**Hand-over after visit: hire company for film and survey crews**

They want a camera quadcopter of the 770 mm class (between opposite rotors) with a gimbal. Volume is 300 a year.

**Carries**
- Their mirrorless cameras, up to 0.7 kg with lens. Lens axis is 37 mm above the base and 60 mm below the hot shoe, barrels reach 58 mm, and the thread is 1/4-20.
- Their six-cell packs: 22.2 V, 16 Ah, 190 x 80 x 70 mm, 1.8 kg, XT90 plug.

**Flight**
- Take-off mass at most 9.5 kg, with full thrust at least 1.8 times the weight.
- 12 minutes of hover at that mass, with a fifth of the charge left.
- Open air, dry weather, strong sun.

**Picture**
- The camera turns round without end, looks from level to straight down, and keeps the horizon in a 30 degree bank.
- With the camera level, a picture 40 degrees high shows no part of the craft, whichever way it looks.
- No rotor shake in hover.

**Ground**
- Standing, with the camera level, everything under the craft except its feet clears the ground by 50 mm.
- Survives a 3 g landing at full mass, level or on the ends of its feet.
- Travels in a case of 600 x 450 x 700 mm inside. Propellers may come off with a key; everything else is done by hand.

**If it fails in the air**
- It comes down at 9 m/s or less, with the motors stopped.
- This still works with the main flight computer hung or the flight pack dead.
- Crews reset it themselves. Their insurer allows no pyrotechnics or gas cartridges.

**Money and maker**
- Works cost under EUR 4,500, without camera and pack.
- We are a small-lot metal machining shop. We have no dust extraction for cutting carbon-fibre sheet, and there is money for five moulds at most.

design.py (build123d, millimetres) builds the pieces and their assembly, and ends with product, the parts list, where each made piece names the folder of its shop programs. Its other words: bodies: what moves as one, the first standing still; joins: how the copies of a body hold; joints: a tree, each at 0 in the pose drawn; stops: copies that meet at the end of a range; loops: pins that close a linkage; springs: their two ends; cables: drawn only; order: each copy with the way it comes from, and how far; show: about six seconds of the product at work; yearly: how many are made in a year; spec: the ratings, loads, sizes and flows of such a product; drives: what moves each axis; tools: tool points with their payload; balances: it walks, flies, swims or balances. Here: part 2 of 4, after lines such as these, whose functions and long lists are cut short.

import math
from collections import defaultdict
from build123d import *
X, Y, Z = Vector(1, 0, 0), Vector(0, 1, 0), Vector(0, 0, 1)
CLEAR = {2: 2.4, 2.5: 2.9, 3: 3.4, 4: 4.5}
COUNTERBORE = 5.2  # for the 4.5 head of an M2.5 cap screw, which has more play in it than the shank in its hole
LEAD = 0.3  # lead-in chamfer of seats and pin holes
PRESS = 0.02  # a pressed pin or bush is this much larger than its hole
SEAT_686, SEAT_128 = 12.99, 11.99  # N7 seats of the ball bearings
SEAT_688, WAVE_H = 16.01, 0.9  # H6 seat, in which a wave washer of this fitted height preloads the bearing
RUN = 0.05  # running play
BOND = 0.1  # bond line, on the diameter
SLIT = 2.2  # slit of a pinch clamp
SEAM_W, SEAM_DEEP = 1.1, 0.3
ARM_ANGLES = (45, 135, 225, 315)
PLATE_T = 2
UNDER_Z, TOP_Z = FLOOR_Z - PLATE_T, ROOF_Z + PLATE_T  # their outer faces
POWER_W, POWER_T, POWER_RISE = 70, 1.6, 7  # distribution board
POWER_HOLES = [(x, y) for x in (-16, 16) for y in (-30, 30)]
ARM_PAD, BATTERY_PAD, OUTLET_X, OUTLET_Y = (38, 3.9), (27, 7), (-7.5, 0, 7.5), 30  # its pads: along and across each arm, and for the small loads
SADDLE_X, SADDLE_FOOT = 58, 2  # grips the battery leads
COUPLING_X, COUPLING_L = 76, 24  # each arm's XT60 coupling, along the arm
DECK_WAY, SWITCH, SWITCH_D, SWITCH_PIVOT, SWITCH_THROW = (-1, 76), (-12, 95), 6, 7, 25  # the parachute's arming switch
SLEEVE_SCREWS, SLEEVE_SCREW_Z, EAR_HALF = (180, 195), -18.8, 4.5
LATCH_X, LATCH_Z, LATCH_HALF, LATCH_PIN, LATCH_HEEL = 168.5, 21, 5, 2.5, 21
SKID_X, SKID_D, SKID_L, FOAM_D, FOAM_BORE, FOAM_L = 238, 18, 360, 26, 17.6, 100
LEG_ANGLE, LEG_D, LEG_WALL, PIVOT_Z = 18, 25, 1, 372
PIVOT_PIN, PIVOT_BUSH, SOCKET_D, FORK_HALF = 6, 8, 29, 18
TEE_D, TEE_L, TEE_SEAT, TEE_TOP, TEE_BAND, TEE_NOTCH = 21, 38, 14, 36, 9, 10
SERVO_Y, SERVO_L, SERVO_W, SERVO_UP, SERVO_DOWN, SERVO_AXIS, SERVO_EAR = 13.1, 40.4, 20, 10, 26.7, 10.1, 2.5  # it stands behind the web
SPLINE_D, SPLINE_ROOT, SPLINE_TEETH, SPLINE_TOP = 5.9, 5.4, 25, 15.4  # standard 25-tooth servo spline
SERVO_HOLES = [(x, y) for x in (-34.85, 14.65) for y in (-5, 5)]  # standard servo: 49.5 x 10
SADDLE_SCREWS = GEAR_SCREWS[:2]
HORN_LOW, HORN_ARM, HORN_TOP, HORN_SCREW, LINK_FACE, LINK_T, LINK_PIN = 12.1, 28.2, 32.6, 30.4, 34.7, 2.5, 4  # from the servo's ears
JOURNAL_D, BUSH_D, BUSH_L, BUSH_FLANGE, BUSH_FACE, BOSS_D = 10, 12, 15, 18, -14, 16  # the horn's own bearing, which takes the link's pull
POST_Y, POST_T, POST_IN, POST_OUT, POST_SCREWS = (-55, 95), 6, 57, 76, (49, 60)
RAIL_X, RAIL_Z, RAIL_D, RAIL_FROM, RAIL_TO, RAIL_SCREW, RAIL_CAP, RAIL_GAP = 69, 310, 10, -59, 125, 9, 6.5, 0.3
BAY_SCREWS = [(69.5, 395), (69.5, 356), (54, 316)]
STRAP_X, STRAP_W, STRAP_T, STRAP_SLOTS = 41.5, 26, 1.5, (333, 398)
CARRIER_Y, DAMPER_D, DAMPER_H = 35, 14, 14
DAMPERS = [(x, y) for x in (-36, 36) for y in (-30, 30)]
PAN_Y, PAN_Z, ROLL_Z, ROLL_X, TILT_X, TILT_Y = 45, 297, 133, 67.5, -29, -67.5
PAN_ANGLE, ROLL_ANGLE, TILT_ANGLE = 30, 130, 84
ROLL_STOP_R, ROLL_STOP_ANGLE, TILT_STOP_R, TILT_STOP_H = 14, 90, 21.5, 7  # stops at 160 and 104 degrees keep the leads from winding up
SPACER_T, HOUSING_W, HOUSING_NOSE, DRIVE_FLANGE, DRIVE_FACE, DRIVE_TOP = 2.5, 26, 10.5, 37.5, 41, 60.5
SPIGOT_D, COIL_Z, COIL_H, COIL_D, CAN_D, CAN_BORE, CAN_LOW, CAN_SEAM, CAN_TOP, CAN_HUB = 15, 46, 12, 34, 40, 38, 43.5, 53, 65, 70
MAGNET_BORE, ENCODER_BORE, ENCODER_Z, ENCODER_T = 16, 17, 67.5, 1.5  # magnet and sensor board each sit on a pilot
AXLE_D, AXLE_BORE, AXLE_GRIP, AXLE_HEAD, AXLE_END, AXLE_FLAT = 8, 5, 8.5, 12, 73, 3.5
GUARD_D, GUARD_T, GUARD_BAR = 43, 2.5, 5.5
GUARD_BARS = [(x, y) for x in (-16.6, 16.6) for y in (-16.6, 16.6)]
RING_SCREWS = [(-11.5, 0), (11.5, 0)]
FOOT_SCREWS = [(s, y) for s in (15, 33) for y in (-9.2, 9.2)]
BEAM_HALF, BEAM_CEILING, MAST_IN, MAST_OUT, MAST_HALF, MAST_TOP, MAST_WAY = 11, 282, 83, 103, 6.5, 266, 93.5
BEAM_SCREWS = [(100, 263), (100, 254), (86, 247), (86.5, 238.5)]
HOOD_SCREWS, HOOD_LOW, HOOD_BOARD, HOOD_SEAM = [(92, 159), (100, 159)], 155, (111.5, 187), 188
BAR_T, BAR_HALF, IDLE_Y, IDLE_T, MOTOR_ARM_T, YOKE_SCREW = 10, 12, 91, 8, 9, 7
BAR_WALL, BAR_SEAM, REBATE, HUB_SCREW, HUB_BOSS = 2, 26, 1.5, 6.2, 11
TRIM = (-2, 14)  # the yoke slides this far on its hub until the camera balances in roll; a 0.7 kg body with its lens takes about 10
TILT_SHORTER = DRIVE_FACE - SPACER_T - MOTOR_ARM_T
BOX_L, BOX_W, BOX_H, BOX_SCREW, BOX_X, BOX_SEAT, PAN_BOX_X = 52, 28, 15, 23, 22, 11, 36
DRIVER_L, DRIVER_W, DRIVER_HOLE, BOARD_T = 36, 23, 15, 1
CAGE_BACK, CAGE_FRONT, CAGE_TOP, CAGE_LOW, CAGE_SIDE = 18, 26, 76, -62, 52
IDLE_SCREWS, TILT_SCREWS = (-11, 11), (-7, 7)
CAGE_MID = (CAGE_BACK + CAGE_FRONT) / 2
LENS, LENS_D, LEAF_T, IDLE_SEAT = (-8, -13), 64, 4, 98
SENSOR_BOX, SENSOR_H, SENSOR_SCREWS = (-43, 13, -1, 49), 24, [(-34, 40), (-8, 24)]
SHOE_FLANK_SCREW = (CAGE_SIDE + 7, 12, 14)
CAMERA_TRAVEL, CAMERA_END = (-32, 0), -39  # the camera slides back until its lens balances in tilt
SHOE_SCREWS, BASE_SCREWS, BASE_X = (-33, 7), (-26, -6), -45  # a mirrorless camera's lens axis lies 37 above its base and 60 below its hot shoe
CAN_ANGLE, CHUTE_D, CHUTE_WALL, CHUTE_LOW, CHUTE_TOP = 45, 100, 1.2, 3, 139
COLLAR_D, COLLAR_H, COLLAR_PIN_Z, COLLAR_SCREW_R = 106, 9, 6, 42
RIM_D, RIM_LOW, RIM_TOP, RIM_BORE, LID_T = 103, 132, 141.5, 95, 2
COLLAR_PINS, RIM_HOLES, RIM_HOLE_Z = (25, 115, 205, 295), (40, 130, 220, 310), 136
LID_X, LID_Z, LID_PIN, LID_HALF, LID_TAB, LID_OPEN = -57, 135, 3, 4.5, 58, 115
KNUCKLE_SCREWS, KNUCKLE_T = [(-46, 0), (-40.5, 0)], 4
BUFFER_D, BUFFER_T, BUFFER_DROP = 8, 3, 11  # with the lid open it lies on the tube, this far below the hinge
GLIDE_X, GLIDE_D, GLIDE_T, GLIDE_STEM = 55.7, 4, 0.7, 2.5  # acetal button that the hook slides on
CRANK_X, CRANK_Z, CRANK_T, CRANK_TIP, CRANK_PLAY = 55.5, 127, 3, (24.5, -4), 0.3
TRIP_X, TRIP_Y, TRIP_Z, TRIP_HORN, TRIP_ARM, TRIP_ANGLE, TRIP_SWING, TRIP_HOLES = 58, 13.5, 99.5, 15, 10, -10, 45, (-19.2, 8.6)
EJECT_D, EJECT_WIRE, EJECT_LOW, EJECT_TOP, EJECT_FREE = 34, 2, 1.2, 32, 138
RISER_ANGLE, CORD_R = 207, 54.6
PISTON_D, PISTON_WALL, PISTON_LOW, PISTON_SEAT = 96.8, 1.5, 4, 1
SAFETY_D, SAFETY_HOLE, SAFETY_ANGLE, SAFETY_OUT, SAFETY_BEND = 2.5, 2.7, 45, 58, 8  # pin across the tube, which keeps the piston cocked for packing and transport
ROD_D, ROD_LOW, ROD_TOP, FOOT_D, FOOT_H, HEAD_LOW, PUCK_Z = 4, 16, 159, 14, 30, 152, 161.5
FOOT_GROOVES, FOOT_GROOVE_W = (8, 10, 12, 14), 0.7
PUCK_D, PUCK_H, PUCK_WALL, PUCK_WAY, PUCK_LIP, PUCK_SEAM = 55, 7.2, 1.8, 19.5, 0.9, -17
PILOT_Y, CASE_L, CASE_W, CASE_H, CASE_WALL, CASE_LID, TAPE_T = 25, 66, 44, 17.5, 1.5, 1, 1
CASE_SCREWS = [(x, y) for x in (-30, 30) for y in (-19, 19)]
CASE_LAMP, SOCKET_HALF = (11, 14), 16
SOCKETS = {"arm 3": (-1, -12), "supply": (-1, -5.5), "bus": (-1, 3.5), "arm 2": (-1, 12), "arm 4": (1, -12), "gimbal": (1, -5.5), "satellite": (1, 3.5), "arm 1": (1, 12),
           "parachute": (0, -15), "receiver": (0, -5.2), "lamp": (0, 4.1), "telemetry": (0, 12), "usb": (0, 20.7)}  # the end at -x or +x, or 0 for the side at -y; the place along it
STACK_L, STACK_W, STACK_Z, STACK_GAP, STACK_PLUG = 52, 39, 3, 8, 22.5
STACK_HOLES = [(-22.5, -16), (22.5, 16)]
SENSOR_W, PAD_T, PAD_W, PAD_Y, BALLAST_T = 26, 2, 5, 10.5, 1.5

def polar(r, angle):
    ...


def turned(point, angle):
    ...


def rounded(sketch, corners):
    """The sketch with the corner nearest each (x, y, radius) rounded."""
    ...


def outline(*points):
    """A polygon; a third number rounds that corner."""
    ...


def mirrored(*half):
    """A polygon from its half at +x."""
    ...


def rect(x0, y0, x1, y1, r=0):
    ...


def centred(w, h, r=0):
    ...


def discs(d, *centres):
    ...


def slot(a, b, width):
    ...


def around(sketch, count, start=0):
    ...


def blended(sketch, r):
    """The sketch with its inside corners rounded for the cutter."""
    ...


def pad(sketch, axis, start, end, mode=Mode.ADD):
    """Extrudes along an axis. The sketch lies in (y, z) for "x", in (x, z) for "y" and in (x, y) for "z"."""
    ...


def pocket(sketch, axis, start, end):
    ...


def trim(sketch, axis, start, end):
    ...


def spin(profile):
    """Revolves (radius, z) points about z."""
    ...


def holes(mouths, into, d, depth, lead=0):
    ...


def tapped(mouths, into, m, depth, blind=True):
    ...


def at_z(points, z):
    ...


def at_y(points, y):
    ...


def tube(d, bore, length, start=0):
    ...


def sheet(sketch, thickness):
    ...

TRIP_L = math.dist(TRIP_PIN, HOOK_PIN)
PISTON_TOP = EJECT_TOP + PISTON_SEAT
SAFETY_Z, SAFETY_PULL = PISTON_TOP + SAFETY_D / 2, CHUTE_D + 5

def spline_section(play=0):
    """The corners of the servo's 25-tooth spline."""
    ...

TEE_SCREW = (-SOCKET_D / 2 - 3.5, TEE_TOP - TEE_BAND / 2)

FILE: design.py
def make_skid_tee():
    r, neck, band, ear = SOCKET_D / 2, TEE_SEAT - 1.5, TEE_TOP - TEE_BAND, TEE_SCREW[0] - 4
    with BuildPart() as tee:
        pad(blended(discs(SOCKET_D) + rect(ear, -EAR_HALF - 1, 0, EAR_HALF + 1), 3.2), "z", neck, TEE_TOP)
        pad(blended(discs(SOCKET_D) + rect(0, -3, r + 2, 3), 1.6), "z", band - 1.6, TEE_TOP)
        trim(outline((r - 0.8, neck), (r - 0.8, band, 1.6), (r + 2, band), (r + 2, TEE_TOP), (ear, TEE_TOP, 4), (ear, band, 4), (0.5 - r, band, 3.2), (0.5 - r, neck)), "y", -r - 1, r + 1)  # clamp band with its ear and lug
        pad(discs(TEE_D) + mirrored((TEE_D / 2, 0), (TEE_D / 2, 5, 8.2), (r - 0.5, neck - 0.8), (r - 0.5, neck)), "y", -TEE_L / 2, TEE_L / 2)
        for side in (-1, 1):
            pocket(rect(-r, side * r, r, side * TEE_L / 2), "z", neck - 1, neck)
            pocket(slot((0, TEE_SEAT + 2), (0, band - 2), SLIT), "y", side * (r - 0.8), side * r)
            pocket(slot((side * TEE_NOTCH, neck - 4), (side * TEE_NOTCH, neck + 2), SLIT), "x", TEE_D / 2 + 0.5, r)
        holes([(0, 0, TEE_TOP)], -Z, LEG_D, TEE_TOP - TEE_SEAT, LEAD)
        holes([(0, -TEE_L / 2, 0)], Y, SKID_D + BOND, TEE_L, LEAD)
        pocket(rect(ear, -SLIT / 2, 0, SLIT / 2), "z", TEE_SEAT + 6, TEE_TOP)
        holes(at_y([TEE_SCREW], -r), Y, 5, r - EAR_HALF)
        holes(at_y([TEE_SCREW], -EAR_HALF), Y, CLEAR[2.5], EAR_HALF)
        tapped(at_y([TEE_SCREW], 0), Y, 2.5, r, blind=False)
    return tee.part


def make_skid():
    return tube(SKID_D, SKID_D - 2 * LEG_WALL, SKID_L)


def make_skid_sleeve():
    return tube(FOAM_D, FOAM_BORE, FOAM_L)


# ---------------------------------------------------------------- battery plate and rails

def make_bay_post():
    foot = RAIL_X + RAIL_SCREW + 5
    with BuildPart() as post:
        pad(outline((50, RAIL_Z), (foot, RAIL_Z), (foot, RAIL_Z + 6), (POST_OUT, RAIL_Z + 9, 3.2), (POST_OUT, UNDER_Z - 5), (65, UNDER_Z - 5, 1.6), (65, UNDER_Z), (45, UNDER_Z),
                    (45, UNDER_Z - 6), (POST_IN, UNDER_Z - 6, 1.6), (POST_IN, RAIL_Z + 16, 3.2), (50, RAIL_Z + 12)), "y", -POST_T / 2, POST_T / 2)
        pocket(discs(RAIL_D, (RAIL_X, RAIL_Z)) + rect(61, 363, 72, 388, 3.2) + rect(61, 326, 72, 349, 3.2), "y", -POST_T / 2, POST_T / 2)
        tapped(at_y(BAY_SCREWS, -POST_T / 2), Y, 3, POST_T, blind=False)
        tapped([(x, 0, UNDER_Z) for x in POST_SCREWS], -Z, 3, 7)
        tapped([(RAIL_X + s, 0, RAIL_Z) for s in (-RAIL_SCREW, RAIL_SCREW)], Z, 3, 6.5)
    return post.part


def make_rail_cap():
    with BuildPart() as cap:
        pad(centred(2 * RAIL_SCREW + 8, POST_T), "z", -RAIL_CAP, -RAIL_GAP)
        holes([(0, -POST_T / 2, 0)], Y, RAIL_D, POST_T)
        holes([(s, 0, 0) for s in (-RAIL_SCREW, RAIL_SCREW)], -Z, CLEAR[3], RAIL_CAP)
    return cap.part


def make_rail():
    return tube(RAIL_D, RAIL_D - 2, RAIL_TO - RAIL_FROM)


def make_battery_plate():
    with BuildPart() as plate:
        pad(mirrored((POST_OUT, UNDER_Z - 3.5, 3), (POST_OUT, 351, 5), (60, 338, 14), (60, RAIL_Z + 1, 4), (47, RAIL_Z + 1, 4), (42, 327, 5)), "z", 0, PLATE_T)
        holes([(side * x, z, 0) for side in (-1, 1) for x, z in BAY_SCREWS], Z, CLEAR[3], PLATE_T)
        for x in (-STRAP_X, STRAP_X):
            for z in STRAP_SLOTS:
                pocket(slot((x - STRAP_W / 2 + 1.1, z), (x + STRAP_W / 2 - 1.1, z), 3.2), "z", 0, PLATE_T)
    return plate.part


CARRIER_BOLTS = [(side * RAIL_X + s, y) for side in (-1, 1) for s in (-RAIL_SCREW, RAIL_SCREW) for y in (-CARRIER_Y, CARRIER_Y)]


def make_carrier_plate():
    end, edge = RAIL_X + RAIL_SCREW + 5, CARRIER_Y + 5
    with BuildPart() as plate:
        pad(mirrored((end, -edge, 4), (end, 10 - edge, 4), (52, 14 - edge, 6), (52, edge - 14, 6), (end, edge - 10, 4), (end, edge, 4)), "z", 0, PLATE_T)
        pocket(centred(56, 54, 12), "z", 0, PLATE_T)
        holes(at_z(CARRIER_BOLTS + DAMPERS, 0), Z, CLEAR[3], PLATE_T)
    return plate.part


def make_gimbal_plate():
    with BuildPart() as plate:
        pad(centred(2 * PAN_BOX_X + BOX_W + 2, 74, 8), "z", 0, PLATE_T)
        pocket(centred(HOUSING_W + 0.6, HOUSING_W + 0.6, 4) + slot((0, 0), polar(ROLL_STOP_R, ROLL_STOP_ANGLE), 7) + rect(-42, -20, -24, 20, 5), "z", 0, PLATE_T)
        holes(at_z(DAMPERS, 0), Z, CLEAR[3], PLATE_T)
        holes(at_z(GUARD_BARS + [(PAN_BOX_X, s) for s in (-BOX_SCREW, BOX_SCREW)], 0), Z, CLEAR[2.5], PLATE_T)
    return plate.part


# ---------------------------------------------------------------- gimbal

def guard_plan():
    reach = math.hypot(*GUARD_BARS[0])
    ear = outline((14.5, -8.7), (reach + 1.4, -2.35), (reach + 1.4, 2.35), (14.5, 8.7)) + discs(GUARD_BAR, (reach, 0))
    return blended(discs(GUARD_D) + around(ear, 4, 45), 8.2)


def stator_spigot(start):
    """On a drive's face: the stator's spigot, the seats of a 688 and an MR128 bearing, and the holes for the guard.."""
    pad(discs(SPIGOT_D + 2), "z", DRIVE_FACE, COIL_Z)
    pad(discs(SPIGOT_D - 0.04), "z", COIL_Z, DRIVE_TOP)
    holes([(0, 0, start)], Z, SEAT_688, 5 + WAVE_H, LEAD)
    holes([(0, 0, DRIVE_TOP)], -Z, SEAT_128, 3.5, LEAD)
    holes([(0, 0, start)], Z, 11, DRIVE_TOP - start)
    holes(at_z(GUARD_BARS, DRIVE_FACE), -Z, CLEAR[2.5], DRIVE_FACE - start)


def make_drive_housing():
    h = HOUSING_W / 2
    with BuildPart() as housing:
        lug = outline(*[turned(p, ROLL_STOP_ANGLE) for p in ((0, -2.5), (ROLL_STOP_R + 1.5, -2.5), (ROLL_STOP_R + 1.5, 2.5), (0, 2.5))])  # stop of the roll; idle on the pan drive
        pad(blended(discs(HOUSING_W - 3) + lug, 1.6), "z", SPACER_T, HOUSING_NOSE)
        pad(mirrored((h - 2.2, -h), (h, 2.2 - h), (h, h - 2.2), (h - 2.2, h)), "z", HOUSING_NOSE, DRIVE_FLANGE)
        pad(guard_plan(), "z", DRIVE_FLANGE, DRIVE_FACE)
        stator_spigot(SPACER_T)
        holes([(0, 0, SPACER_T)], Z, 13, DRIVE_FLANGE - SPACER_T)
        pocket(slot((-5.3, 24), (5.3, 24), 11), "x", -h, 5.5 - h)  # under the post's foot
        tapped([(-h, y, z) for z, y in FOOT_SCREWS], X, 2.5, 6.5)
    return housing.part


def axle_profile(shorter):
    r, end = AXLE_D / 2, AXLE_END - shorter
    return [(AXLE_BORE / 2, -AXLE_GRIP - 1.5), (AXLE_HEAD / 2, -AXLE_GRIP - 1.5), (AXLE_HEAD / 2, -AXLE_GRIP), (r, -AXLE_GRIP), (r, end - 0.6), (r - 0.6, end), (AXLE_BORE / 2, end)]


def axle_flats(shorter):
    return (-7, -1.5), (CAN_HUB - 4 - shorter, CAN_HUB - shorter)


def axle(shorter):
    """Hollow for the cables, with flats for two grub screws and an M8 x 0.75 thread.."""
    with BuildPart() as shaft:
        spin(axle_profile(shorter))
        for z0, z1 in axle_flats(shorter):
            pocket(rect(-AXLE_D, -AXLE_D, -AXLE_FLAT, AXLE_D), "z", z0, z1)
    return shaft.part


def make_drive_shaft():
    return axle(0)


def make_tilt_shaft():
    return axle(TILT_SHORTER)


AXLE_GRUB = -4.25


def axle_seat(face, way, grub, reach):
    """In a link: the bore for a drive's shaft, whose face is at face and looks along way, and the thread for its grub screw."""
    face = Vector(face)
    holes([face], -way, AXLE_D + 0.02, AXLE_GRIP, LEAD)
    holes([face - way * AXLE_GRIP], -way, AXLE_HEAD + 1, 6)
    tapped([face + way * AXLE_GRUB + grub * reach], -grub, 3, reach, blind=False)


CAN_PROFILE = [(CAN_BORE / 2 + 0.02, CAN_LOW), (CAN_D / 2, CAN_LOW), (CAN_D / 2, CAN_SEAM), (CAN_D / 2 - SEAM_DEEP, CAN_SEAM), (CAN_D / 2 - SEAM_DEEP, CAN_SEAM + SEAM_W),
               (CAN_D / 2, CAN_SEAM + SEAM_W), (CAN_D / 2, CAN_TOP - 0.8), (CAN_D / 2 - 0.8, CAN_TOP), (MAGNET_BORE / 2 - 0.025, CAN_TOP),
               (MAGNET_BORE / 2 - 0.025, CAN_TOP + ENCODER_T), (7, CAN_TOP + ENCODER_T), (7, CAN_HUB), (AXLE_D / 2 + 0.01, CAN_HUB),
               (AXLE_D / 2 + 0.01, DRIVE_TOP + SPACER_T), (CAN_BORE / 2 - 0.5, DRIVE_TOP + SPACER_T), (CAN_BORE / 2 - 0.5, COIL_Z + COIL_H + 1), (CAN_BORE / 2 + 0.02, COIL_Z + COIL_H + 1)]
CAN_GRUB = CAN_TOP + ENCODER_T + 1.3  # clear of the encoder magnet


def make_rotor_can():
    with BuildPart() as can:
        spin(CAN_PROFILE)
        tapped([(-7.5, 0, CAN_GRUB)], X, 2.5, 7.5, blind=False)
    return can.part


def sleeve_profile(shorter):
    """Between the inner rings of a drive's bearings, so that the nut's force passes no ball.."""
    length = DRIVE_TOP - 3.5 - SPACER_T - 5 - shorter
    return [(AXLE_D / 2 + 0.05, 0), (4.9, 0), (4.9, length), (AXLE_D / 2 + 0.05, length)]


def make_drive_sleeve():
    with BuildPart() as sleeve:
        spin(sleeve_profile(0))
    return sleeve.part


def make_tilt_sleeve():
    with BuildPart() as sleeve:
        spin(sleeve_profile(TILT_SHORTER))
    return sleeve.part


def make_motor_guard():
    with BuildPart() as guard:
        pad(guard_plan(), "z", CAN_HUB, CAN_HUB + GUARD_T)
        pad(discs(GUARD_BAR, *GUARD_BARS), "z", DRIVE_FACE, CAN_HUB)
        pad(discs(28), "z", ENCODER_Z + ENCODER_T, CAN_HUB)  # seat and pilot of the encoder board
        pad(discs(ENCODER_BORE - RUN), "z", ENCODER_Z, CAN_HUB)
        holes([(0, 0, ENCODER_Z)], Z, 15, CAN_HUB + GUARD_T - ENCODER_Z)
        tapped(at_z(GUARD_BARS, DRIVE_FACE), Z, 2.5, 7)
        tapped(at_z(RING_SCREWS, CAN_HUB - 1), Z, 2, GUARD_T + 1, blind=False)
    return guard.part


def make_pan_arm():
    slot_half = MAST_HALF + 0.1
    with BuildPart() as arm:
        pad(blended(discs(32) + rect(0, -BEAM_HALF, MAST_OUT + 4, BEAM_HALF), 5.2), "z", 230, PAN_Z)
        trim(outline((-17, 268), (23, 268), (77, 245.5, 3.2), (82, 240), (82, 234, 2), (92, 234, 2), (93, 249, 3.2), (MAST_OUT + 4, 249), (MAST_OUT + 4, 269), (93, 269, 6), (20, 288, 3.2),
                     (16.5, PAN_Z), (-17, PAN_Z)), "y", -17, 17)
        for x0, x1, ceiling in ((-10, 36, BEAM_CEILING), (25, 48, 278.5), (37, 62, 275), (51, 72, 272), (61, MAST_IN - 2, 269.5)):  # cable channel
            pocket(rect(x0, 2 - BEAM_HALF, x1, BEAM_HALF - 2, 5.2), "z", 230, ceiling)
        pocket(rect(MAST_IN - 10, -slot_half, MAST_OUT + 5, slot_half), "z", 230, MAST_TOP)
        axle_seat((0, 0, PAN_Z), Z, -X, 17)
        holes([(0, 0, BEAM_CEILING)], Z, AXLE_HEAD + 1, 2)
        holes([(*turned(GUARD_BARS[-1], -PAN_ANGLE), PAN_Z)], -Z, 5.5, 20)  # for the key
        holes(at_y(BEAM_SCREWS, -BEAM_HALF), Y, CLEAR[3], BEAM_HALF)
    return arm.part


def make_gimbal_post():
    low = ROLL_Z + HOUSING_W / 2
    with BuildPart() as post:
        pad(outline((MAST_IN, low), (MAST_OUT, low), (MAST_OUT, MAST_TOP), (97, MAST_TOP), (97, MAST_TOP - 10), (MAST_IN, MAST_TOP - 10)), "y", -MAST_HALF, MAST_HALF)
        pad(rect(ROLL_X + HOUSING_NOSE, -12.2, ROLL_X + DRIVE_FLANGE - 0.5, 12.2), "z", low, low + 3)
        pocket(rect(MAST_IN + 2, 166, MAST_OUT - 2, 232, 3.2), "y", -MAST_HALF, MAST_HALF - 2)
        holes([(MAST_WAY, 0, MAST_TOP - 10)], -Z, 6, 30)  # cable way
        pocket(slot((0, 203), (0, 223), 7), "x", MAST_OUT - 2, MAST_OUT)
        holes([(ROLL_X + s, y, low) for s, y in FOOT_SCREWS], Z, CLEAR[2.5], 3)
        tapped(at_y(BEAM_SCREWS + HOOD_SCREWS, -MAST_HALF), Y, 3, 2 * MAST_HALF, blind=False)
    return post.part


def make_post_hood():
    inside, (board, middle) = MAST_HALF + 0.1, HOOD_BOARD
    bosses = [(0, middle + s) for s in (-DRIVER_HOLE, DRIVER_HOLE)]
    with BuildPart() as hood:
        pad(outline((87, HOOD_LOW), (126, HOOD_LOW), (126, 178), (116, 178, 3.2), (116, 208), (108, 208, 3.2), (108, 248), (95, 248), (95, 166), (87, 166)), "y", -BOX_W / 2, BOX_W / 2)
        for side in (-1, 1):
            pocket(rect(80, HOOD_LOW, MAST_OUT, 250) + rect(80, 208, 110, 250), "y", side * BEAM_HALF, side * BOX_W / 2)
            pocket(rect(MAST_OUT, HOOD_SEAM, 126, HOOD_SEAM + SEAM_W), "y", side * (BOX_W / 2 - SEAM_DEEP), side * BOX_W / 2)
        pocket(rect(80, HOOD_LOW, MAST_OUT, 250), "y", -inside, inside)
        pocket(rect(-inside, 200, inside, 246, 3.2), "x", MAST_OUT, 106.8)  # cable way and room for the driver board
        pocket(rect(-12.5, 166.5, 12.5, 206.5, 3.2), "x", MAST_OUT, board)
        pocket(rect(-12.5, middle - 12.5, 12.5, middle + 12.5, 3.2), "x", MAST_OUT, 114.5)
        pocket(rect(-BOX_W / 2, 166, BOX_W / 2, 207), "x", 80, MAST_OUT)
        pocket(rect(MAST_OUT + 1.5, -12.5, 124.5, 12.5, 3.2), "z", HOOD_LOW, 168)
        tapped([(board, y, z) for y, z in bosses], X, 2, 4.5)
        holes(at_y(HOOD_SCREWS, -BEAM_HALF), Y, CLEAR[3], BEAM_HALF)
    return hood.part


def make_driver_box():
    bosses = [(s, 0) for s in (-DRIVER_HOLE, DRIVER_HOLE)]
    with BuildPart() as box:
        pad(centred(BOX_L, BOX_W, 2), "z", 0, BOX_H)
        pocket(centred(DRIVER_L + 4, BOX_W - 2.4, 3.2), "z", 0, BOX_SEAT)
        pocket(centred(2 * DRIVER_HOLE - 5, BOX_W - 2.4, 3.2), "z", 0, BOX_H - 1.2)
        pocket(rect(-BOX_L / 2, 3.5, BOX_L / 2, 10), "z", 0, 5)  # cable ways
        tapped(at_z(bosses, BOX_SEAT), Z, 2, BOX_H - BOX_SEAT, blind=False)
        tapped([(s, 0, 0) for s in (-BOX_SCREW, BOX_SCREW)], Z, 2.5, 7)
    return box.part


YOKE_SCREWS = [(ROLL_X - BAR_T / 2, z) for z in (-YOKE_SCREW, YOKE_SCREW)]
TRIM_SCREWS = [(ROLL_X - 5.5, y) for y in (-HUB_SCREW, HUB_SCREW)]
HUB_TAIL = HUB_BOSS / 2 - ROLL_STOP_R - 2.5  # centre of the boss's round end, which reaches far enough to carry the stop
ARM_FACE = TILT_Y - SPACER_T

def make_yoke_hub():
    """Carries the roll shaft, and slides in the bar's channel.."""
    inner, floor, half = ROLL_X - BAR_T, ROLL_X - BAR_WALL, BAR_HALF - BAR_WALL - RUN
    with BuildPart() as hub:
        pad(rect(HUB_TAIL - HUB_BOSS / 2, -half, HUB_SCREW + 3.5, half, 3.2), "x", inner, floor)
        pad(slot((HUB_TAIL, 0), (0, 0), HUB_BOSS), "x", floor, ROLL_X)
        pad(discs(4, polar(ROLL_STOP_R, ROLL_STOP_ANGLE + 90)), "x", ROLL_X, ROLL_X + 2 * SPACER_T)  # stop
        axle_seat((ROLL_X, 0, 0), X, Z, half)
        tapped(at_z(TRIM_SCREWS, half), -Z, 2.5, 5)
    return hub.part


def make_yoke_bar():
    """Two screws in its slot clamp it to the hub."""
    inner, (x, _), (back, forth) = ROLL_X - BAR_T, TRIM_SCREWS[0], TRIM
    with BuildPart() as bar:
        pad(rect(inner, ARM_FACE - REBATE, ROLL_X, IDLE_Y + REBATE), "z", -BAR_HALF, BAR_HALF)
        pocket(rect(ARM_FACE + 11, BAR_WALL - BAR_HALF, IDLE_Y - 11, BAR_HALF - BAR_WALL, 3.2), "x", inner, ROLL_X - BAR_WALL)
        pocket(slot((HUB_TAIL - forth + 0.1, 0), (-back - 0.1, 0), HUB_BOSS + 0.2), "x", inner, ROLL_X)  # its ends stop the hub
        pocket(slot((x, -HUB_SCREW - forth), (x, HUB_SCREW - back), 3.1), "z", 0, BAR_HALF)
        for y in (-BAR_SEAM, BAR_SEAM):
            pocket(rect(inner, y - SEAM_W / 2, ROLL_X, y + SEAM_W / 2), "z", BAR_HALF - SEAM_DEEP, BAR_HALF)
        tapped(at_y(YOKE_SCREWS, IDLE_Y + REBATE), -Y, 3, 9)
        tapped(at_y(YOKE_SCREWS, ARM_FACE - REBATE), Y, 3, 9)
    return bar.part


def make_idle_arm():
    with BuildPart() as arm:
        pad(rect(TILT_X, -BAR_HALF, ROLL_X, BAR_HALF), "y", IDLE_Y, IDLE_Y + IDLE_T)
        pad(discs(26, (TILT_X, 0)) + rect(TILT_X + 2, -19.5, TILT_X + 26, 13), "y", IDLE_Y - 3, IDLE_SEAT + 6)
        pad(discs(18, (TILT_X, 0)), "y", IDLE_SEAT + 6, IDLE_SEAT + 9.5)
        pocket(rect(TILT_X + 30, 2 - BAR_HALF, ROLL_X - BAR_T - 3, BAR_HALF - 2, 3.2), "y", IDLE_Y, IDLE_Y + IDLE_T - 2)
        pocket(rect(TILT_X + 10, -17.5, TILT_X + 24, 11, 3.2), "y", IDLE_Y - 3, IDLE_SEAT + 4)
        pocket(rect(ROLL_X - BAR_T, -BAR_HALF, ROLL_X, BAR_HALF), "y", IDLE_Y, IDLE_Y + REBATE)  # its shoulder squares the arm to the bar
        holes([(TILT_X, IDLE_SEAT + 9.5, 0)], -Y, SEAT_686, 5.5, LEAD)  # 686 bearing
        holes([(TILT_X, IDLE_Y - 3, 0)], Y, 11.5, 20)
        holes([(TILT_X + 7, IDLE_SEAT + 6, z) for z in (-16.5, 10)], -Y, 1.8, 3)  # two small holes in the head
        holes(at_y(YOKE_SCREWS, IDLE_Y), Y, CLEAR[3], IDLE_T)
    return arm.part


def make_motor_arm():
    """Built along the tilt drive's axis, with the sizes of that drive."""
    start, end = DRIVE_FACE - MOTOR_ARM_T, ROLL_X - TILT_X
    with BuildPart() as arm:
        pad(outline((-20, -20, 3), (20, -20, 3), (26, -BAR_HALF, 5), (end, -BAR_HALF), (end, BAR_HALF), (26, BAR_HALF, 5), (20, 20, 3), (-20, 20, 3)), "z", start, DRIVE_FACE)
        stator_spigot(start)
        pad(discs(5, (TILT_STOP_R, 0)), "z", start - TILT_STOP_H, start)  # stops the tilt bracket
        pocket(rect(end - BAR_T, -BAR_HALF, end, BAR_HALF), "z", start, start + REBATE)  # its shoulder squares the arm to the bar
        box = BOX_X - TILT_X
        pocket(around(rect(9.8, -11, 16.4, 11, 3.2), 4), "z", start, DRIVE_FACE - 1.5)
        pocket(around(slot((-9, CAGE_MID), (9, CAGE_MID), 8.4), 2), "z", start, DRIVE_FACE)  # way in for the cage's screws
        pocket(rect(box - 17, 2 - BAR_HALF, box + 17, BAR_HALF - 2, 3.2), "z", start + 2, DRIVE_FACE)
        holes([(box + 10, 0, start)], Z, 6, 2)  # cable way
        holes(at_z(GUARD_BARS + [(box + s, 0) for s in (-BOX_SCREW, BOX_SCREW)], start), Z, COUNTERBORE, 4)
        holes([(box + s, 0, start) for s in (-BOX_SCREW, BOX_SCREW)], Z, CLEAR[2.5], MOTOR_ARM_T)
        ends = [(x - TILT_X, z) for x, z in YOKE_SCREWS]
        holes(at_z(ends, start), Z, CLEAR[3], MOTOR_ARM_T)
        holes(at_z(ends, DRIVE_FACE), -Z, 6, 3)
    return arm.part


def make_cage():
    x, y = LENS
    with BuildPart() as cage:
        pad(outline((-50, CAGE_TOP, 3), (-50, 18), (BASE_X, 13), (BASE_X, -38, 4), (-20, CAGE_LOW, 8), (20, CAGE_LOW, 8), (33, -48, 5), (CAGE_SIDE, -48), (CAGE_SIDE, CAGE_TOP - 6),
                    (CAGE_SIDE - 6, CAGE_TOP)), "z", CAGE_BACK, CAGE_FRONT)
        pocket(discs(LENS_D, LENS) + rect(x - 8, y - LENS_D / 2 - 7, x + 8, y, 3.2), "z", CAGE_BACK, CAGE_FRONT)
        for window in ((0, 26, 44, 68), (-38, 52, -5, 68), (28, -39, 46, 13), (-47, 52, -42, 71), (-28, 27, -14, 46)):
            pocket(rect(*window, 2.4), "z", CAGE_BACK, CAGE_FRONT)
        for recess in ((-48, 16, -39, 50), (-37, 19, -30, 35), (6, 16, 50, 24), (-12, 29, -2, 50)):
            pocket(rect(*recess, 3.2), "z", CAGE_BACK, CAGE_FRONT - 1.5)
        pocket(slot((15, -54), (23, -42), 9) + slot((-21.5, -54), (-36, -39.5), 7.5), "z", CAGE_BACK, CAGE_FRONT - 1.5)
        tapped([(s, CAGE_TOP, CAGE_MID) for s in IDLE_SCREWS], -Y, 3, 8, blind=False)
        tapped([(s, CAGE_LOW, CAGE_MID) for s in TILT_SCREWS], Y, 3, 7)
        tapped([(CAGE_SIDE, s, CAGE_MID) for s in SHOE_SCREWS], -X, 3, 8, blind=False)
        tapped([(BASE_X, s, CAGE_MID) for s in BASE_SCREWS], X, 2.5, 9, blind=False)
        tapped(at_z(SENSOR_SCREWS, CAGE_FRONT), -Z, 2.5, CAGE_FRONT - CAGE_BACK, blind=False)
    return cage.part


def leaf(start, screws):
    """The plate of a cage bracket. Its slots let the cage slide along its lip until the camera balances; meanwhile both brackets stay in their bearings,
    and the idle one is tightened last, where its bearing has put it."""
    pad(outline((-9, -9, 8), (9, -9, 8), (16, 6), (23, 8, 3), (23, CAGE_FRONT + 2), (-23, CAGE_FRONT + 2), (-23, 8, 3), (-16, 6)), "y", start, start + LEAF_T)
    pad(rect(-23, CAGE_FRONT, 23, CAGE_FRONT + 2), "y", *((start - REBATE, start) if start > 0 else (start + LEAF_T, start + LEAF_T + REBATE)))  # lip
    for s in screws:
        pocket(slot((s - 5, CAGE_MID), (s + 3, CAGE_MID), CLEAR[3]), "y", start, start + LEAF_T)


def make_idle_bracket():
    with BuildPart() as bracket:
        leaf(CAGE_TOP, IDLE_SCREWS)
        pad(discs(17), "y", CAGE_TOP + LEAF_T, IDLE_Y - 3.5)
        pad(discs(10), "y", IDLE_Y - 3.5, IDLE_SEAT)
        tapped([(0, IDLE_SEAT, 0)], -Y, 5, 12)
    return bracket.part


def make_tilt_bracket():
    with BuildPart() as bracket:
        leaf(CAGE_LOW - LEAF_T, TILT_SCREWS)
        pad(discs(17), "y", TILT_Y, TILT_Y + 10)
        axle_seat((0, TILT_Y, 0), -Y, -X, 20)
        holes(at_y([turned(p, TILT_ANGLE - 90) for p in GUARD_BARS if p[1] > 0], CAGE_LOW), -Y, 5.2, LEAF_T)  # for the key
    return bracket.part


CAMERA_SLOT = [(LENS[1], z) for z in CAMERA_TRAVEL]


def make_camera_base():
    with BuildPart() as base:
        pad(outline((-38, CAGE_FRONT + 5, 2), (-38, 8, 6), (LENS[1] - 10, -14, 8), (LENS[1] - 8, CAMERA_END, 5), (LENS[1] + 8, CAMERA_END, 5), (LENS[1] + 10, -14, 8), (4, 8, 6),
                    (4, CAGE_FRONT + 5, 2)), "x", BASE_X - 4, BASE_X)
        pocket(slot(*CAMERA_SLOT, 6.6), "x", BASE_X - 4, BASE_X)  # for the camera's own 1/4-20 UNC screw; it slides to balance the lens
        holes([(BASE_X, s, CAGE_MID) for s in BASE_SCREWS], -X, CLEAR[2.5], 4)
    return base.part


def make_shoe_bracket():
    with BuildPart() as bracket:
        pad(rect(-38, -14, 12, 45, 2), "x", CAGE_SIDE, CAGE_SIDE + 14)
        pocket(outline((-36.5, -12.5, 3.2), (10.5, -12.5, 3.2), (10.5, 7.5, 3.2), (8.5, 11, 2), (8.5, 17, 2), (10.5, 20.5, 3.2), (10.5, 43.5, 3.2), (-36.5, 43.5, 3.2)),
               "x", CAGE_SIDE + 3, CAGE_SIDE + 14)
        pad(blended(rect(-38, -14, 12, 0, 2) + rect(LENS[1] - 8, CAMERA_END, LENS[1] + 8, 0, 5), 3.2), "x", CAGE_SIDE, CAGE_SIDE + 3)
        pocket(rect(LENS[1] - 8, -15, LENS[1] + 8, -12), "x", CAGE_SIDE + 3, CAGE_SIDE + 14)  # lets the screw's head pass
        pocket(slot(*CAMERA_SLOT, 6.6), "x", CAGE_SIDE, CAGE_SIDE + 3)  # for the 1/4-20 UNC screw of a hot-shoe foot
        holes([(CAGE_SIDE, s, CAGE_MID) for s in SHOE_SCREWS], X, CLEAR[3], 3)
        tapped([SHOE_FLANK_SCREW], -Y, 2, 4, blind=False)
    return bracket.part


def make_sensor_housing():
    x0, y0, x1, y1 = SENSOR_BOX
    room = rect(x0 + 1.2, y0 + 1.2, x1 - 1.2, y1 - 1.2) - discs(LENS_D + 3.4, LENS)
    with BuildPart() as housing:
        pad(rect(*SENSOR_BOX, 1.5) - discs(LENS_D + 1, LENS), "z", CAGE_FRONT, CAGE_FRONT + SENSOR_H)  # hollowed to pass any lens that the cage does
        pocket(rounded(room, [(v.X, v.Y, 3.2) for v in room.vertices()]), "z", CAGE_FRONT, CAGE_FRONT + SENSOR_H - 2)
        holes(at_z(SENSOR_SCREWS, CAGE_FRONT), Z, CLEAR[2.5], SENSOR_H)
    return housing.part


# ---------------------------------------------------------------- parachute canister

SEAT_R = (CHUTE_D + BOND) / 2
COLLAR_PROFILE = [(12.5, 0), (COLLAR_D / 2, 0), (COLLAR_D / 2, COLLAR_H - LEAD), (COLLAR_D / 2 - LEAD, COLLAR_H), (SEAT_R + LEAD, COLLAR_H), (SEAT_R, COLLAR_H - LEAD), (SEAT_R, CHUTE_LOW),
                  (COLLAR_SCREW_R - 4, CHUTE_LOW), (COLLAR_SCREW_R - 4, 2), (EJECT_D / 2 + 1, 2), (EJECT_D / 2 + 1, EJECT_LOW), (12.5, EJECT_LOW)]


def make_base_ring():
    window = outline((5, 0), (55, -50), (55, 50)) & discs(CHUTE_D - 11) - discs(EJECT_D + 8)
    with BuildPart() as ring:
        spin(COLLAR_PROFILE)
        pocket(around(rounded(window, [(v.X, v.Y, 3.2) for v in window.vertices()]), 4), "z", 0, CHUTE_LOW)
        tapped(at_z([polar(COLLAR_SCREW_R, a) for a in ARM_ANGLES], 0), Z, 3, CHUTE_LOW, blind=False)
        for a in COLLAR_PINS:
            tapped([(*polar(COLLAR_D / 2, a), COLLAR_PIN_Z)], Vector(polar(-1, a)), 2.5, 4, blind=False)
    return ring.part


def make_canister():
    with BuildPart() as canister:
        pad(discs(CHUTE_D) - discs(CHUTE_D - 2 * CHUTE_WALL), "z", CHUTE_LOW, CHUTE_TOP)
        for a in COLLAR_PINS:
            holes([(*polar(CHUTE_D / 2, a), COLLAR_PIN_Z)], Vector(polar(-1, a)), 2.7, 3)
        holes([(*polar(CHUTE_D / 2, SAFETY_ANGLE), SAFETY_Z - 0.1)], Vector(polar(-1, SAFETY_ANGLE)), SAFETY_HOLE, CHUTE_D)
    return canister.part


def make_top_ring():
    with BuildPart() as ring:
        pad(blended(discs(RIM_D) + rect(LID_X - 5, -9, 0, 9), 3.2), "z", RIM_LOW, RIM_TOP)
        pocket(rect(LID_X - 6, -LID_HALF - 0.2, -RIM_D / 2, LID_HALF + 0.2), "z", RIM_LOW, RIM_TOP)
        pocket(rect(LID_X - 6, LID_Z + 3.5, -RIM_D / 2 - 0.2, RIM_TOP), "y", -14, 14)
        holes([(0, 0, RIM_LOW)], Z, 2 * SEAT_R, CHUTE_TOP - RIM_LOW, LEAD)
        holes([(0, 0, RIM_LOW)], Z, RIM_BORE, RIM_TOP - RIM_LOW)  # the lip keeps the piston in
        holes([(LID_X, -9, LID_Z)], Y, LID_PIN - PRESS, 18)
        for a in RIM_HOLES:  # for the glue
            holes([(*polar(RIM_D / 2, a), RIM_HOLE_Z)], Vector(polar(-1, a)), 2, 3)
    return ring.part


def make_lid():
    with BuildPart() as lid:
        pad(blended(discs(RIM_D) + rect(0, -LID_HALF, LID_TAB, LID_HALF), 3.2), "z", 0, LID_T)
        pocket(slot(polar(44, RISER_ANGLE - CAN_ANGLE), polar(60, RISER_ANGLE - CAN_ANGLE), 6.4), "z", 0, LID_T)  # lets the riser out
        tapped(at_z(KNUCKLE_SCREWS, 0), Z, 2, LID_T, blind=False)
        holes([(GLIDE_X, 0, 0)], Z, GLIDE_STEM, LID_T)
    return lid.part


def opened(x, z):
    """Where a point of the shut lid lies that is at (x, z) from the hinge when the lid is open."""
    dx, dz = turned((x, z), -LID_OPEN)
    return LID_X + dx, LID_Z + dz


HEEL_FACE = -LID_X - CHUTE_D / 2 - BUFFER_T


def make_lid_knuckle():
    """The buffer on its heel meets the tube when the lid is open."""
    top, face, reach = RIM_TOP + LID_T, -RIM_D / 2 - 0.8, BUFFER_DROP + BUFFER_D / 2 + 0.5
    with BuildPart() as knuckle:
        pad(outline((-37.5, top), (face, top), (face, LID_Z - 3, 2.5), (LID_X - 3, LID_Z - 3, 3.2), opened(HEEL_FACE, -BUFFER_DROP + BUFFER_D / 2 + 0.5), opened(HEEL_FACE, -reach),
                    (opened(HEEL_FACE, -reach)[0], LID_Z + 6), (LID_X - 6, top + KNUCKLE_T, 3), (-37.5, top + KNUCKLE_T)), "y", -LID_HALF, LID_HALF)
        holes([(LID_X, -LID_HALF, LID_Z)], Y, LID_PIN + 0.1, 2 * LID_HALF)
        holes(at_z(KNUCKLE_SCREWS, top), Z, CLEAR[2], KNUCKLE_T)
    return knuckle.part


def make_trip_bracket():
    low, top, fork, back = TRIP_Z - 13, RIM_LOW - 0.5, 4.5, TRIP_X - 6.4
    with BuildPart() as bracket:
        pad(rect(44, -fork, back, TRIP_Y + 3), "z", low, top)
        pad(rect(back, low, TRIP_X + 6, TRIP_Z + 23), "y", TRIP_Y, TRIP_Y + 3)
        pad(outline((back, CRANK_Z - 4.5), (CRANK_X + 3.5, CRANK_Z - 4.5, 3), (CRANK_X + 3.5, top, 3), (back, top)), "y", -fork, fork)
        pocket(rect(back, -CRANK_T / 2 - 0.2, CRANK_X + 5, CRANK_T / 2 + 0.2), "z", CRANK_Z - 5, top)
        pocket(rect(back, TRIP_Z - 6.4, TRIP_X + 7, TRIP_Z + 17), "y", TRIP_Y, TRIP_Y + 3)
        holes([(0, 0, low)], Z, 2 * SEAT_R, top - low)
        holes([(CRANK_X, -fork, CRANK_Z)], Y, LATCH_PIN - PRESS, 2 * fork)
        tapped([(TRIP_X, TRIP_Y, TRIP_Z - s) for s in TRIP_HOLES], Y, 2, 3, blind=False)
    return bracket.part


def make_lid_crank():
    """Its hook bears on the lid's glide outboard of the pivot, so that the ejector's force draws it shut."""
    hook, stem = RIM_TOP + LID_T + GLIDE_T + CRANK_PLAY - CRANK_Z, LID_TAB + 1.2 - CRANK_X
    x, z = CRANK_TIP
    with BuildPart() as crank:
        pad(outline((-3.2, -3.4, 3), (x + 3, z - 2.8, 2), (x + 3, z + 2.2, 2), (stem + 4.5, 3.5, 6), (stem + 2.8, hook + 2.2, 2), (0, hook + 2.2), (0, hook), (stem, hook, 1.1), (stem, 9, 4),
                    (-3.2, 2.6, 3)), "z", 0, CRANK_T)
        holes([(0, 0, 0)], Z, LATCH_PIN + 0.1, CRANK_T)
        tapped([(x, z, 0)], Z, 2, CRANK_T, blind=False)
    return crank.part


def make_trip_link():
    return sheet(slot((0, 0), (TRIP_L, 0), 4.6) - discs(2.7, (0, 0), (TRIP_L, 0)), 1)


PISTON_PROFILE = [(0, EJECT_TOP), (EJECT_D / 2 + 1, EJECT_TOP), (EJECT_D / 2 + 1, EJECT_TOP - PISTON_SEAT), (PISTON_D / 2 - PISTON_WALL, EJECT_TOP - PISTON_SEAT),
                  (PISTON_D / 2 - PISTON_WALL, PISTON_LOW), (PISTON_D / 2 - LEAD, PISTON_LOW), (PISTON_D / 2, PISTON_LOW + LEAD), (PISTON_D / 2, PISTON_TOP), (0, PISTON_TOP)]


def make_piston():
    with BuildPart() as piston:
        spin(PISTON_PROFILE)
    return piston.part


def make_safety_pin():
    """Along x, with a hook for the finger.."""
    with BuildPart() as pin:
        with BuildLine(Plane.XZ) as wire:
            shank = Line((-CHUTE_D / 2 - 1, 0), (SAFETY_OUT, 0))
            hook = JernArc(shank @ 1, shank % 1, SAFETY_BEND, -180)
            Line(hook @ 1, hook @ 1 + hook % 1 * 4)
        with BuildSketch(Plane.YZ.offset(-CHUTE_D / 2 - 1)):
            Circle(SAFETY_D / 2)
        sweep(path=wire.wire())
    return pin.part


def make_ejector_spring():
    return tube(EJECT_D, EJECT_D - 2 * EJECT_WIRE, EJECT_TOP - EJECT_LOW)


# ---------------------------------------------------------------- satellite masts

ROD_SEAT = (ROD_D + BOND) / 2
FOOT_PROFILE = [(2, 0), (FOOT_D / 2, 0), *[p for z in FOOT_GROOVES for p in ((FOOT_D / 2, z), (FOOT_D / 2 - 0.3, z), (FOOT_D / 2 - 0.3, z + FOOT_GROOVE_W), (FOOT_D / 2, z + FOOT_GROOVE_W))],
                (FOOT_D / 2, 16), (4, FOOT_H), (ROD_SEAT, FOOT_H), (ROD_SEAT, ROD_LOW), (1.65, ROD_LOW), (1.65, 9), (2, 9)]
HEAD_PROFILE = [(ROD_SEAT, HEAD_LOW), (3.2, HEAD_LOW), (6, PUCK_Z - 2), (17, PUCK_Z - 2), (17, PUCK_Z), (1.5, PUCK_Z), (1.5, ROD_TOP), (ROD_SEAT, ROD_TOP)]


def make_mast_foot():
    with BuildPart() as foot:
        spin(FOOT_PROFILE)
    return foot.part


def make_mast_head():
    with BuildPart() as head:
        spin(HEAD_PROFILE)
    return head.part


def make_mast_rod():
    return sheet(discs(ROD_D), ROD_TOP - ROD_LOW)


def puck_profile(wall):
    """Half a puck from its seam outward, or with a wall the room inside it."""
    r, h = PUCK_D / 2 - wall, PUCK_H - wall
    return [(0, 0), (r, 0), (r - 0.04 * h, h, 6.5 - wall), (0, h)]


def make_puck_base():
    with BuildPart() as shell:
        spin(puck_profile(0))
        revolve(Plane.XZ * outline(*puck_profile(PUCK_WALL)), Axis.Z, mode=Mode.SUBTRACT)
        pad(discs(PUCK_D - 2 * PUCK_LIP - 0.1) - discs(PUCK_D - 2 * PUCK_WALL), "z", -PUCK_LIP, 0)  # locates the top
        holes([(PUCK_WAY, 0, 0)], Z, 3.5, PUCK_H)
    return shell.part


def puck_arrow():
    return outline((PUCK_SEAM + 2, -9, 2), (10, -9, 2), (20, 0, 2), (10, 9, 2), (PUCK_SEAM + 2, 9, 2))


def make_puck_top():
    with BuildPart() as shell:
        spin(puck_profile(0))
        pocket(rect(PUCK_SEAM - 0.4, -PUCK_D / 2, PUCK_SEAM + 0.4, PUCK_D / 2), "z", PUCK_LIP + 0.6, PUCK_H)  # seam across the top
        spin(puck_profile(0.3))
        revolve(Plane.XZ * outline(*puck_profile(PUCK_WALL)), Axis.Z, mode=Mode.SUBTRACT)
        pocket(discs(PUCK_D - 2 * PUCK_LIP), "z", 0, PUCK_LIP)
        pad(puck_arrow(), "z", PUCK_H, PUCK_H + 0.4)  # points forward, for lining up the compass
    return shell.part


# ---------------------------------------------------------------- electronics

def make_controller_case():
    x, y = CASE_L / 2 - CASE_WALL, CASE_W / 2 - CASE_WALL
    with BuildPart() as case:
        pad(centred(CASE_L, CASE_W, 3), "z", 0, CASE_H)
        pocket(mirrored((x - 4.5, -y, 3.2), (x - 4.5, 4.5 - y, 1), (x, 4.5 - y, 3.2), (x, y - 4.5, 3.2), (x - 4.5, y - 4.5, 1), (x - 4.5, y, 3.2)), "z", STACK_Z, CASE_H)
        pocket(centred(2 * STACK_PLUG - 5, 2 * y, 3.2), "z", 1.2, STACK_Z)
        pocket(centred(CASE_L, 2 * SOCKET_HALF) + rect(4.5 - x, -CASE_W / 2, x - 4.5, 0), "z", CASE_H - 5.7, CASE_H)  # the sockets stand flush in these windows
        tapped(at_z(CASE_SCREWS, CASE_H), -Z, 2, 6)
        tapped(at_z(STACK_HOLES, STACK_Z), -Z, 2, STACK_Z, blind=False)
    return case.part


def make_controller_lid():
    return sheet(centred(CASE_L, CASE_W, 3) - discs(CLEAR[2], *CASE_SCREWS) - discs(5, CASE_LAMP), CASE_LID)


def make_processor_board():
    return sheet(centred(STACK_L, STACK_W, 3) - discs(2.2, *STACK_HOLES), BOARD_T)


def socket_mouth(name):
    """Where a socket opens in the case's wall, and the way that it looks."""
    end, along = SOCKETS[name]
    return (Vector(end * CASE_L / 2, along), X * end) if end else (Vector(along, -CASE_W / 2), -Y)


def socket_outline():
    x, y = STACK_L / 2, SOCKET_HALF - 0.5
    return mirrored((x, -CASE_W / 2, 1), (x, -y, 1), (CASE_L / 2, -y, 1), (CASE_L / 2, y, 1), (x, y, 1), (x, STACK_W / 2, 2))


def make_socket_board():
    """A key passes its two holes to the screws below, and the three boards lift out as one."""
    return sheet(socket_outline() - discs(2.2, *STACK_HOLES), BOARD_T)


def make_sensor_board():
    return sheet(centred(SENSOR_W, SENSOR_W, 1), BOARD_T)


def make_ballast():
    return sheet(centred(SENSOR_W, SENSOR_W, 1) - centred(20, 17, 1), BALLAST_T)


def make_cushion():
    return sheet(centred(SENSOR_W, PAD_W, 0.5), PAD_T)


def make_power_board():
    pack = discs(4.4, *[(BATTERY_PAD[0], side * BATTERY_PAD[1]) for side in (-1, 1)])
    arms = discs(2.4, *[turned((ARM_PAD[0], side * ARM_PAD[1]), a) for a in ARM_ANGLES for side in (-1, 1)])
    return sheet(centred(POWER_W, POWER_W, 4) - discs(3.2, *POWER_HOLES) - pack - arms, POWER_T)


def make_driver_board():
    return sheet(centred(DRIVER_L, DRIVER_W, 2) - discs(2.2, (-DRIVER_HOLE, 0), (DRIVER_HOLE, 0)), BOARD_T)


# ---------------------------------------------------------------- standard parts

def hexagon(flats):
    return outline(*[polar(flats / math.sqrt(3), a) for a in range(0, 360, 60)])


def make_cap_screw(m, length):
    head, key = {2: (3.8, 1.5), 2.5: (4.5, 2), 3: (5.5, 2.5), 4: (7, 3)}[m]
    with BuildPart() as screw:
        spin([(0, -length), (0.38 * m, -length), (m / 2, 0.12 * m - length), (m / 2, 0), (head / 2, 0), (head / 2, 0.9 * m), (head / 2 - 0.1 * m, m), (0, m)])
        pocket(hexagon(key), "z", 0.45 * m, m)
    return screw.part


def make_button_screw(m, length):
    head, high, key = {2.5: (4.7, 1.4, 1.5), 3: (5.7, 1.65, 2)}[m]
    with BuildPart() as screw:
        spin([(0, -length), (0.38 * m, -length), (m / 2, 0.12 * m - length), (m / 2, 0), (head / 2, 0), (head / 2, 0.25), (0.33 * head, 0.8 * high, 2), (0.2 * head, high), (0, high)])
        pocket(hexagon(key), "z", 0.4 * high, high)
    return screw.part


def make_grub_screw(m, length):
    with BuildPart() as screw:
        spin([(0, -length), (0.38 * m, -length), (m / 2, 0.12 * m - length), (m / 2, 0), (0, 0)])
        pocket(hexagon(m / 2), "z", -m / 2, 0)
    return screw.part


def make_shoulder_screw(d, shoulder, m, thread, head, high):
    with BuildPart() as screw:
        spin([(0, -thread), (m / 2, -thread), (m / 2, 0), (d / 2, 0), (d / 2, shoulder), (head / 2, shoulder), (head / 2, shoulder + high - 0.3), (head / 2 - 0.3, shoulder + high), (0, shoulder + high)])
        pocket(hexagon(max(d / 2, 1.5)), "z", shoulder + high / 2, shoulder + high)
    return screw.part


def make_dowel(d, length):
    with BuildPart() as pin:
        spin([(0, 0), (0.4 * d, 0), (d / 2, 0.1 * d), (d / 2, length - 0.1 * d), (0.4 * d, length), (0, length)])
    return pin.part


def make_nut(m, flats, high):
    return sheet(hexagon(flats) - discs(m), high)


def make_lock_nut():
    with BuildPart() as nut:
        pad(hexagon(5.5), "z", 0, 2.4)
        pad(discs(5.2), "z", 2.4, 4)
        holes([(0, 0, 0)], Z, 3, 4)
    return nut.part


def make_clip():
    return sheet(discs(11) - discs(5) - outline((0, -2.1), (6, -2.6), (6, 2.6), (0, 2.1)), 0.7)


def make_wave_washer(d, bore, t, high):
    """Three waves, at the height at which it is fitted."""
    wave = lambda r: Edge.make_spline([(*polar(r, a), (high - t) / 2 * (1 + math.cos(math.radians(3 * a)))) for a in range(0, 360, 10)], periodic=True)
    with BuildPart() as washer:
        extrude(Face.make_surface_from_curves(wave(bore / 2), wave(d / 2)), t, dir=Z)
    return washer.part


def make_stator(d, bore, z, high, teeth, overhang):
    """Laminations with a coil on each tooth."""
    root, tip = bore / 2 + d / 12, d / 2 - 1.2
    wide = lambda r: math.pi * r / teeth - 0.2
    with BuildPart() as stator:
        pad(discs(d) - discs(bore) - around(rect(root + 1, -0.2, d, 0.2), teeth, 180 / teeth), "z", z, z + high)
        pad(around(outline((root + 1, -wide(root + 1) + 0.1), (tip, -wide(tip) + 0.3), (tip, wide(tip) - 0.3), (root + 1, wide(root + 1) - 0.1)), teeth), "z", z - overhang, z + high + overhang)
    return stator.part


def make_magnet_ring(d, bore, z, high, poles):
    with BuildPart() as ring:
        pad(discs(d) - discs(bore) - around(rect(0, -0.5, (d + bore) / 4, 0.5), poles), "z", z, z + high)
    return ring.part


def make_module(length, width, high):
    with BuildPart() as module:
        pad(centred(length, width, 2), "z", 0, high)
        chamfer(module.edges().group_by(Axis.Z)[-1], 0.8)
    return module.part


def make_gear_servo():
    with BuildPart() as case:
        pad(rect(SERVO_AXIS - SERVO_L, -SERVO_W / 2, SERVO_AXIS, SERVO_W / 2, 1.2), "z", -SERVO_DOWN, SERVO_UP)
        pad(rect(SERVO_HOLES[0][0] - 2.5, -SERVO_W / 2, SERVO_HOLES[-1][0] + 2.5, SERVO_W / 2, 1.6) - discs(4.4, *SERVO_HOLES), "z", 0, SERVO_EAR)
        pad(discs(13) + discs(10, (-8, 0)), "z", SERVO_UP, SERVO_UP + 1.6)
        holes([(0, 0, SERVO_UP + 1.6)], -Z, SPLINE_D + 0.1, 5)
    return case.part


def make_gear_spline():
    with BuildPart() as spline:
        pad(discs(SPLINE_D), "z", SERVO_UP - 3.4, HORN_LOW - 0.2)
        pad(outline(*spline_section()), "z", HORN_LOW - 0.2, SPLINE_TOP)
        holes([(0, 0, SPLINE_TOP)], -Z, 3, 6)
    return spline.part


def make_horn_bush():
    with BuildPart() as bush:
        pad(discs(BUSH_D) - discs(JOURNAL_D + 0.03), "z", 1 - BUSH_L, 0)
        pad(discs(BUSH_FLANGE) - discs(JOURNAL_D + 0.03), "z", 0, 1)
    return bush.part


TRIP_FACE = 15  # of the micro servo's horn, above its ears


def make_trip_servo():
    with BuildPart() as case:
        pad(rect(-16.7, -6.1, 6.1, 6.1, 0.8), "z", -15.9, 6.8)
        pad(rect(-21.4, -6.1, 10.8, 6.1, 1) - discs(2.2, *[(s, 0) for s in TRIP_HOLES]), "z", 0, 2.5)
        pad(discs(11.6) + discs(5.6, (-6.6, 0)), "z", 6.8, 10.8)
        holes([(0, 0, 10.8)], -Z, 4.9, 4)
    return case.part


def make_trip_horn():
    with BuildPart() as horn:
        pad(discs(4.8), "z", 6.8, 11.2)
        pad(discs(7.2), "z", 11.2, TRIP_FACE)
        pad(slot((0, 0), (TRIP_HORN, 0), 5), "z", TRIP_FACE - 2.5, TRIP_FACE)
        holes([(TRIP_ARM, 0, TRIP_FACE)], -Z, 2, 2.5)
        pad(discs(3.8) - hexagon(1.5), "z", TRIP_FACE, TRIP_FACE + 1)
    return horn.part


def make_lid_glide():
    with BuildPart() as glide:
        spin([(0, -LID_T), (GLIDE_STEM / 2 + 0.045, -LID_T), (GLIDE_STEM / 2 + 0.045, 0), (GLIDE_D / 2, 0), (GLIDE_D / 2, GLIDE_T, 0.4), (0, GLIDE_T)])
    return glide.part


def make_lid_buffer():
    with BuildPart() as buffer:
        spin([(0, 0), (BUFFER_D / 2, 0), (BUFFER_D / 2, BUFFER_T, 1), (0, BUFFER_T)])
    return buffer.part


def make_damper():
    with BuildPart() as damper:
        spin([(1.5, 0), (5, 0), (5, 2), (DAMPER_D / 2 + 2, DAMPER_H / 2, 5), (5, DAMPER_H - 2), (5, DAMPER_H), (1.5, DAMPER_H), (1.5, DAMPER_H - 5), (0, DAMPER_H - 5), (0, 5), (1.5, 5)])
    return damper.part


def make_grommet(half, width, wall, bore=None):
    """A flanged bush for a slot or a hole, in a wall whose top is at zero."""
    plan = lambda w: slot((0, -half), (0, half), w) if half else discs(w)
    with BuildPart() as grommet:
        pad(plan(width - BOND), "z", -wall, 0)
        pad(plan(width + 2), "z", -wall - 1, -wall)
        pocket(plan(bore or width - 2.5), "z", -wall - 1, 0)
    return grommet.part


def make_cable_clip():
    height = POWER_RISE + POWER_T + 1.7
    with BuildPart() as clip:
        pad(centred(10, 17, 1), "z", 0, 1.2)
        pad(rect(-7.5, 0, 7.5, height + 3, 0.5) - slot((-ARM_PAD[1], height), (ARM_PAD[1], height), 3.5) - rect(-6, 1.2, 6, height - 3), "x", -3, 3)
    return clip.part

def make_lead_saddle():
    height, half = POWER_RISE + POWER_T + 3, BATTERY_PAD[1]
    with BuildPart() as saddle:
        pad(rect(SADDLE_SCREWS[0][0] - 4, -16, SADDLE_X + 4, 16, 3) - discs(CLEAR[3], *SADDLE_SCREWS), "z", 0, SADDLE_FOOT)
        pad(rect(-half - 4.5, 0, half + 4.5, height + 4.5, 1) - discs(6, (-half, height), (half, height)), "x", SADDLE_X - 3, SADDLE_X + 3)
    return saddle.part


def make_slip_ring():
    with BuildPart() as case:
        spin([(7.5, 0), (14, 0), (14, 2), (6.2, 2), (6.2, 17), (0, 17), (0, 8), (2.55, 8), (2.55, 1), (7.5, 1)])
        holes(at_z(RING_SCREWS, 0), Z, CLEAR[2], 2)
    return case.part


def make_satellite_module():
    with BuildPart() as module:
        pad(discs(34), "z", 0, 1.6)
        pad(centred(25, 25, 3), "z", 1.6, 6)
    return module.part


def make_status_lamp():
    with BuildPart() as lamp:
        pad(rect(-10, 0, 10, 19, 1.5), "y", 0, 8)
        holes([(0, 0, 10)], Y, 9.2, 2)
    return lamp.part


def make_lens():
    with BuildPart() as lens:
        spin([(0, 0), (4.55, 0), (4.55, 5, 3), (0, 5)])
    return lens.part


def make_plug(length):
    """XT90: 21 x 10, keyed by two bevels."""
    with BuildPart() as plug:
        pad(outline((-10.5, -5), (7.5, -5), (10.5, -2), (10.5, 2), (7.5, 5), (-10.5, 5)), "z", 0, length)
        pocket(outline((-9.5, -4), (7, -4), (9.5, -1.5), (9.5, 1.5), (7, 4), (-9.5, 4)) - discs(4.5, (-5.5, 0), (5.5, 0)), "z", length - 3, length)
        for z in (3, 5.5, 8):
            for side in (-1, 1):
                pocket(rect(-8, side * 4.6, 6, side * 5), "z", z, z + 1.2)
    return plug.part


def make_arm_coupling():
    """XT60: 15.6 x 8, keyed by two bevels."""
    return sheet(outline((-4, -7.8), (4, -7.8), (4, 5.5), (1.7, 7.8), (-1.7, 7.8), (-4, 5.5)), COUPLING_L)


def make_arming_switch():
    with BuildPart() as switch:
        pad(centred(13.2, 7.9), "z", -9.7, 0)
        pad(discs(SWITCH_D), "z", 0, 9)
        holes([(0, 0, 9)], -Z, 4.4, 4.5)
        pad(rect(-5.1, -1, -4.3, 1) + rect(-0.4, -1, 0.4, 1), "z", -13.9, -9.7)
    return switch.part
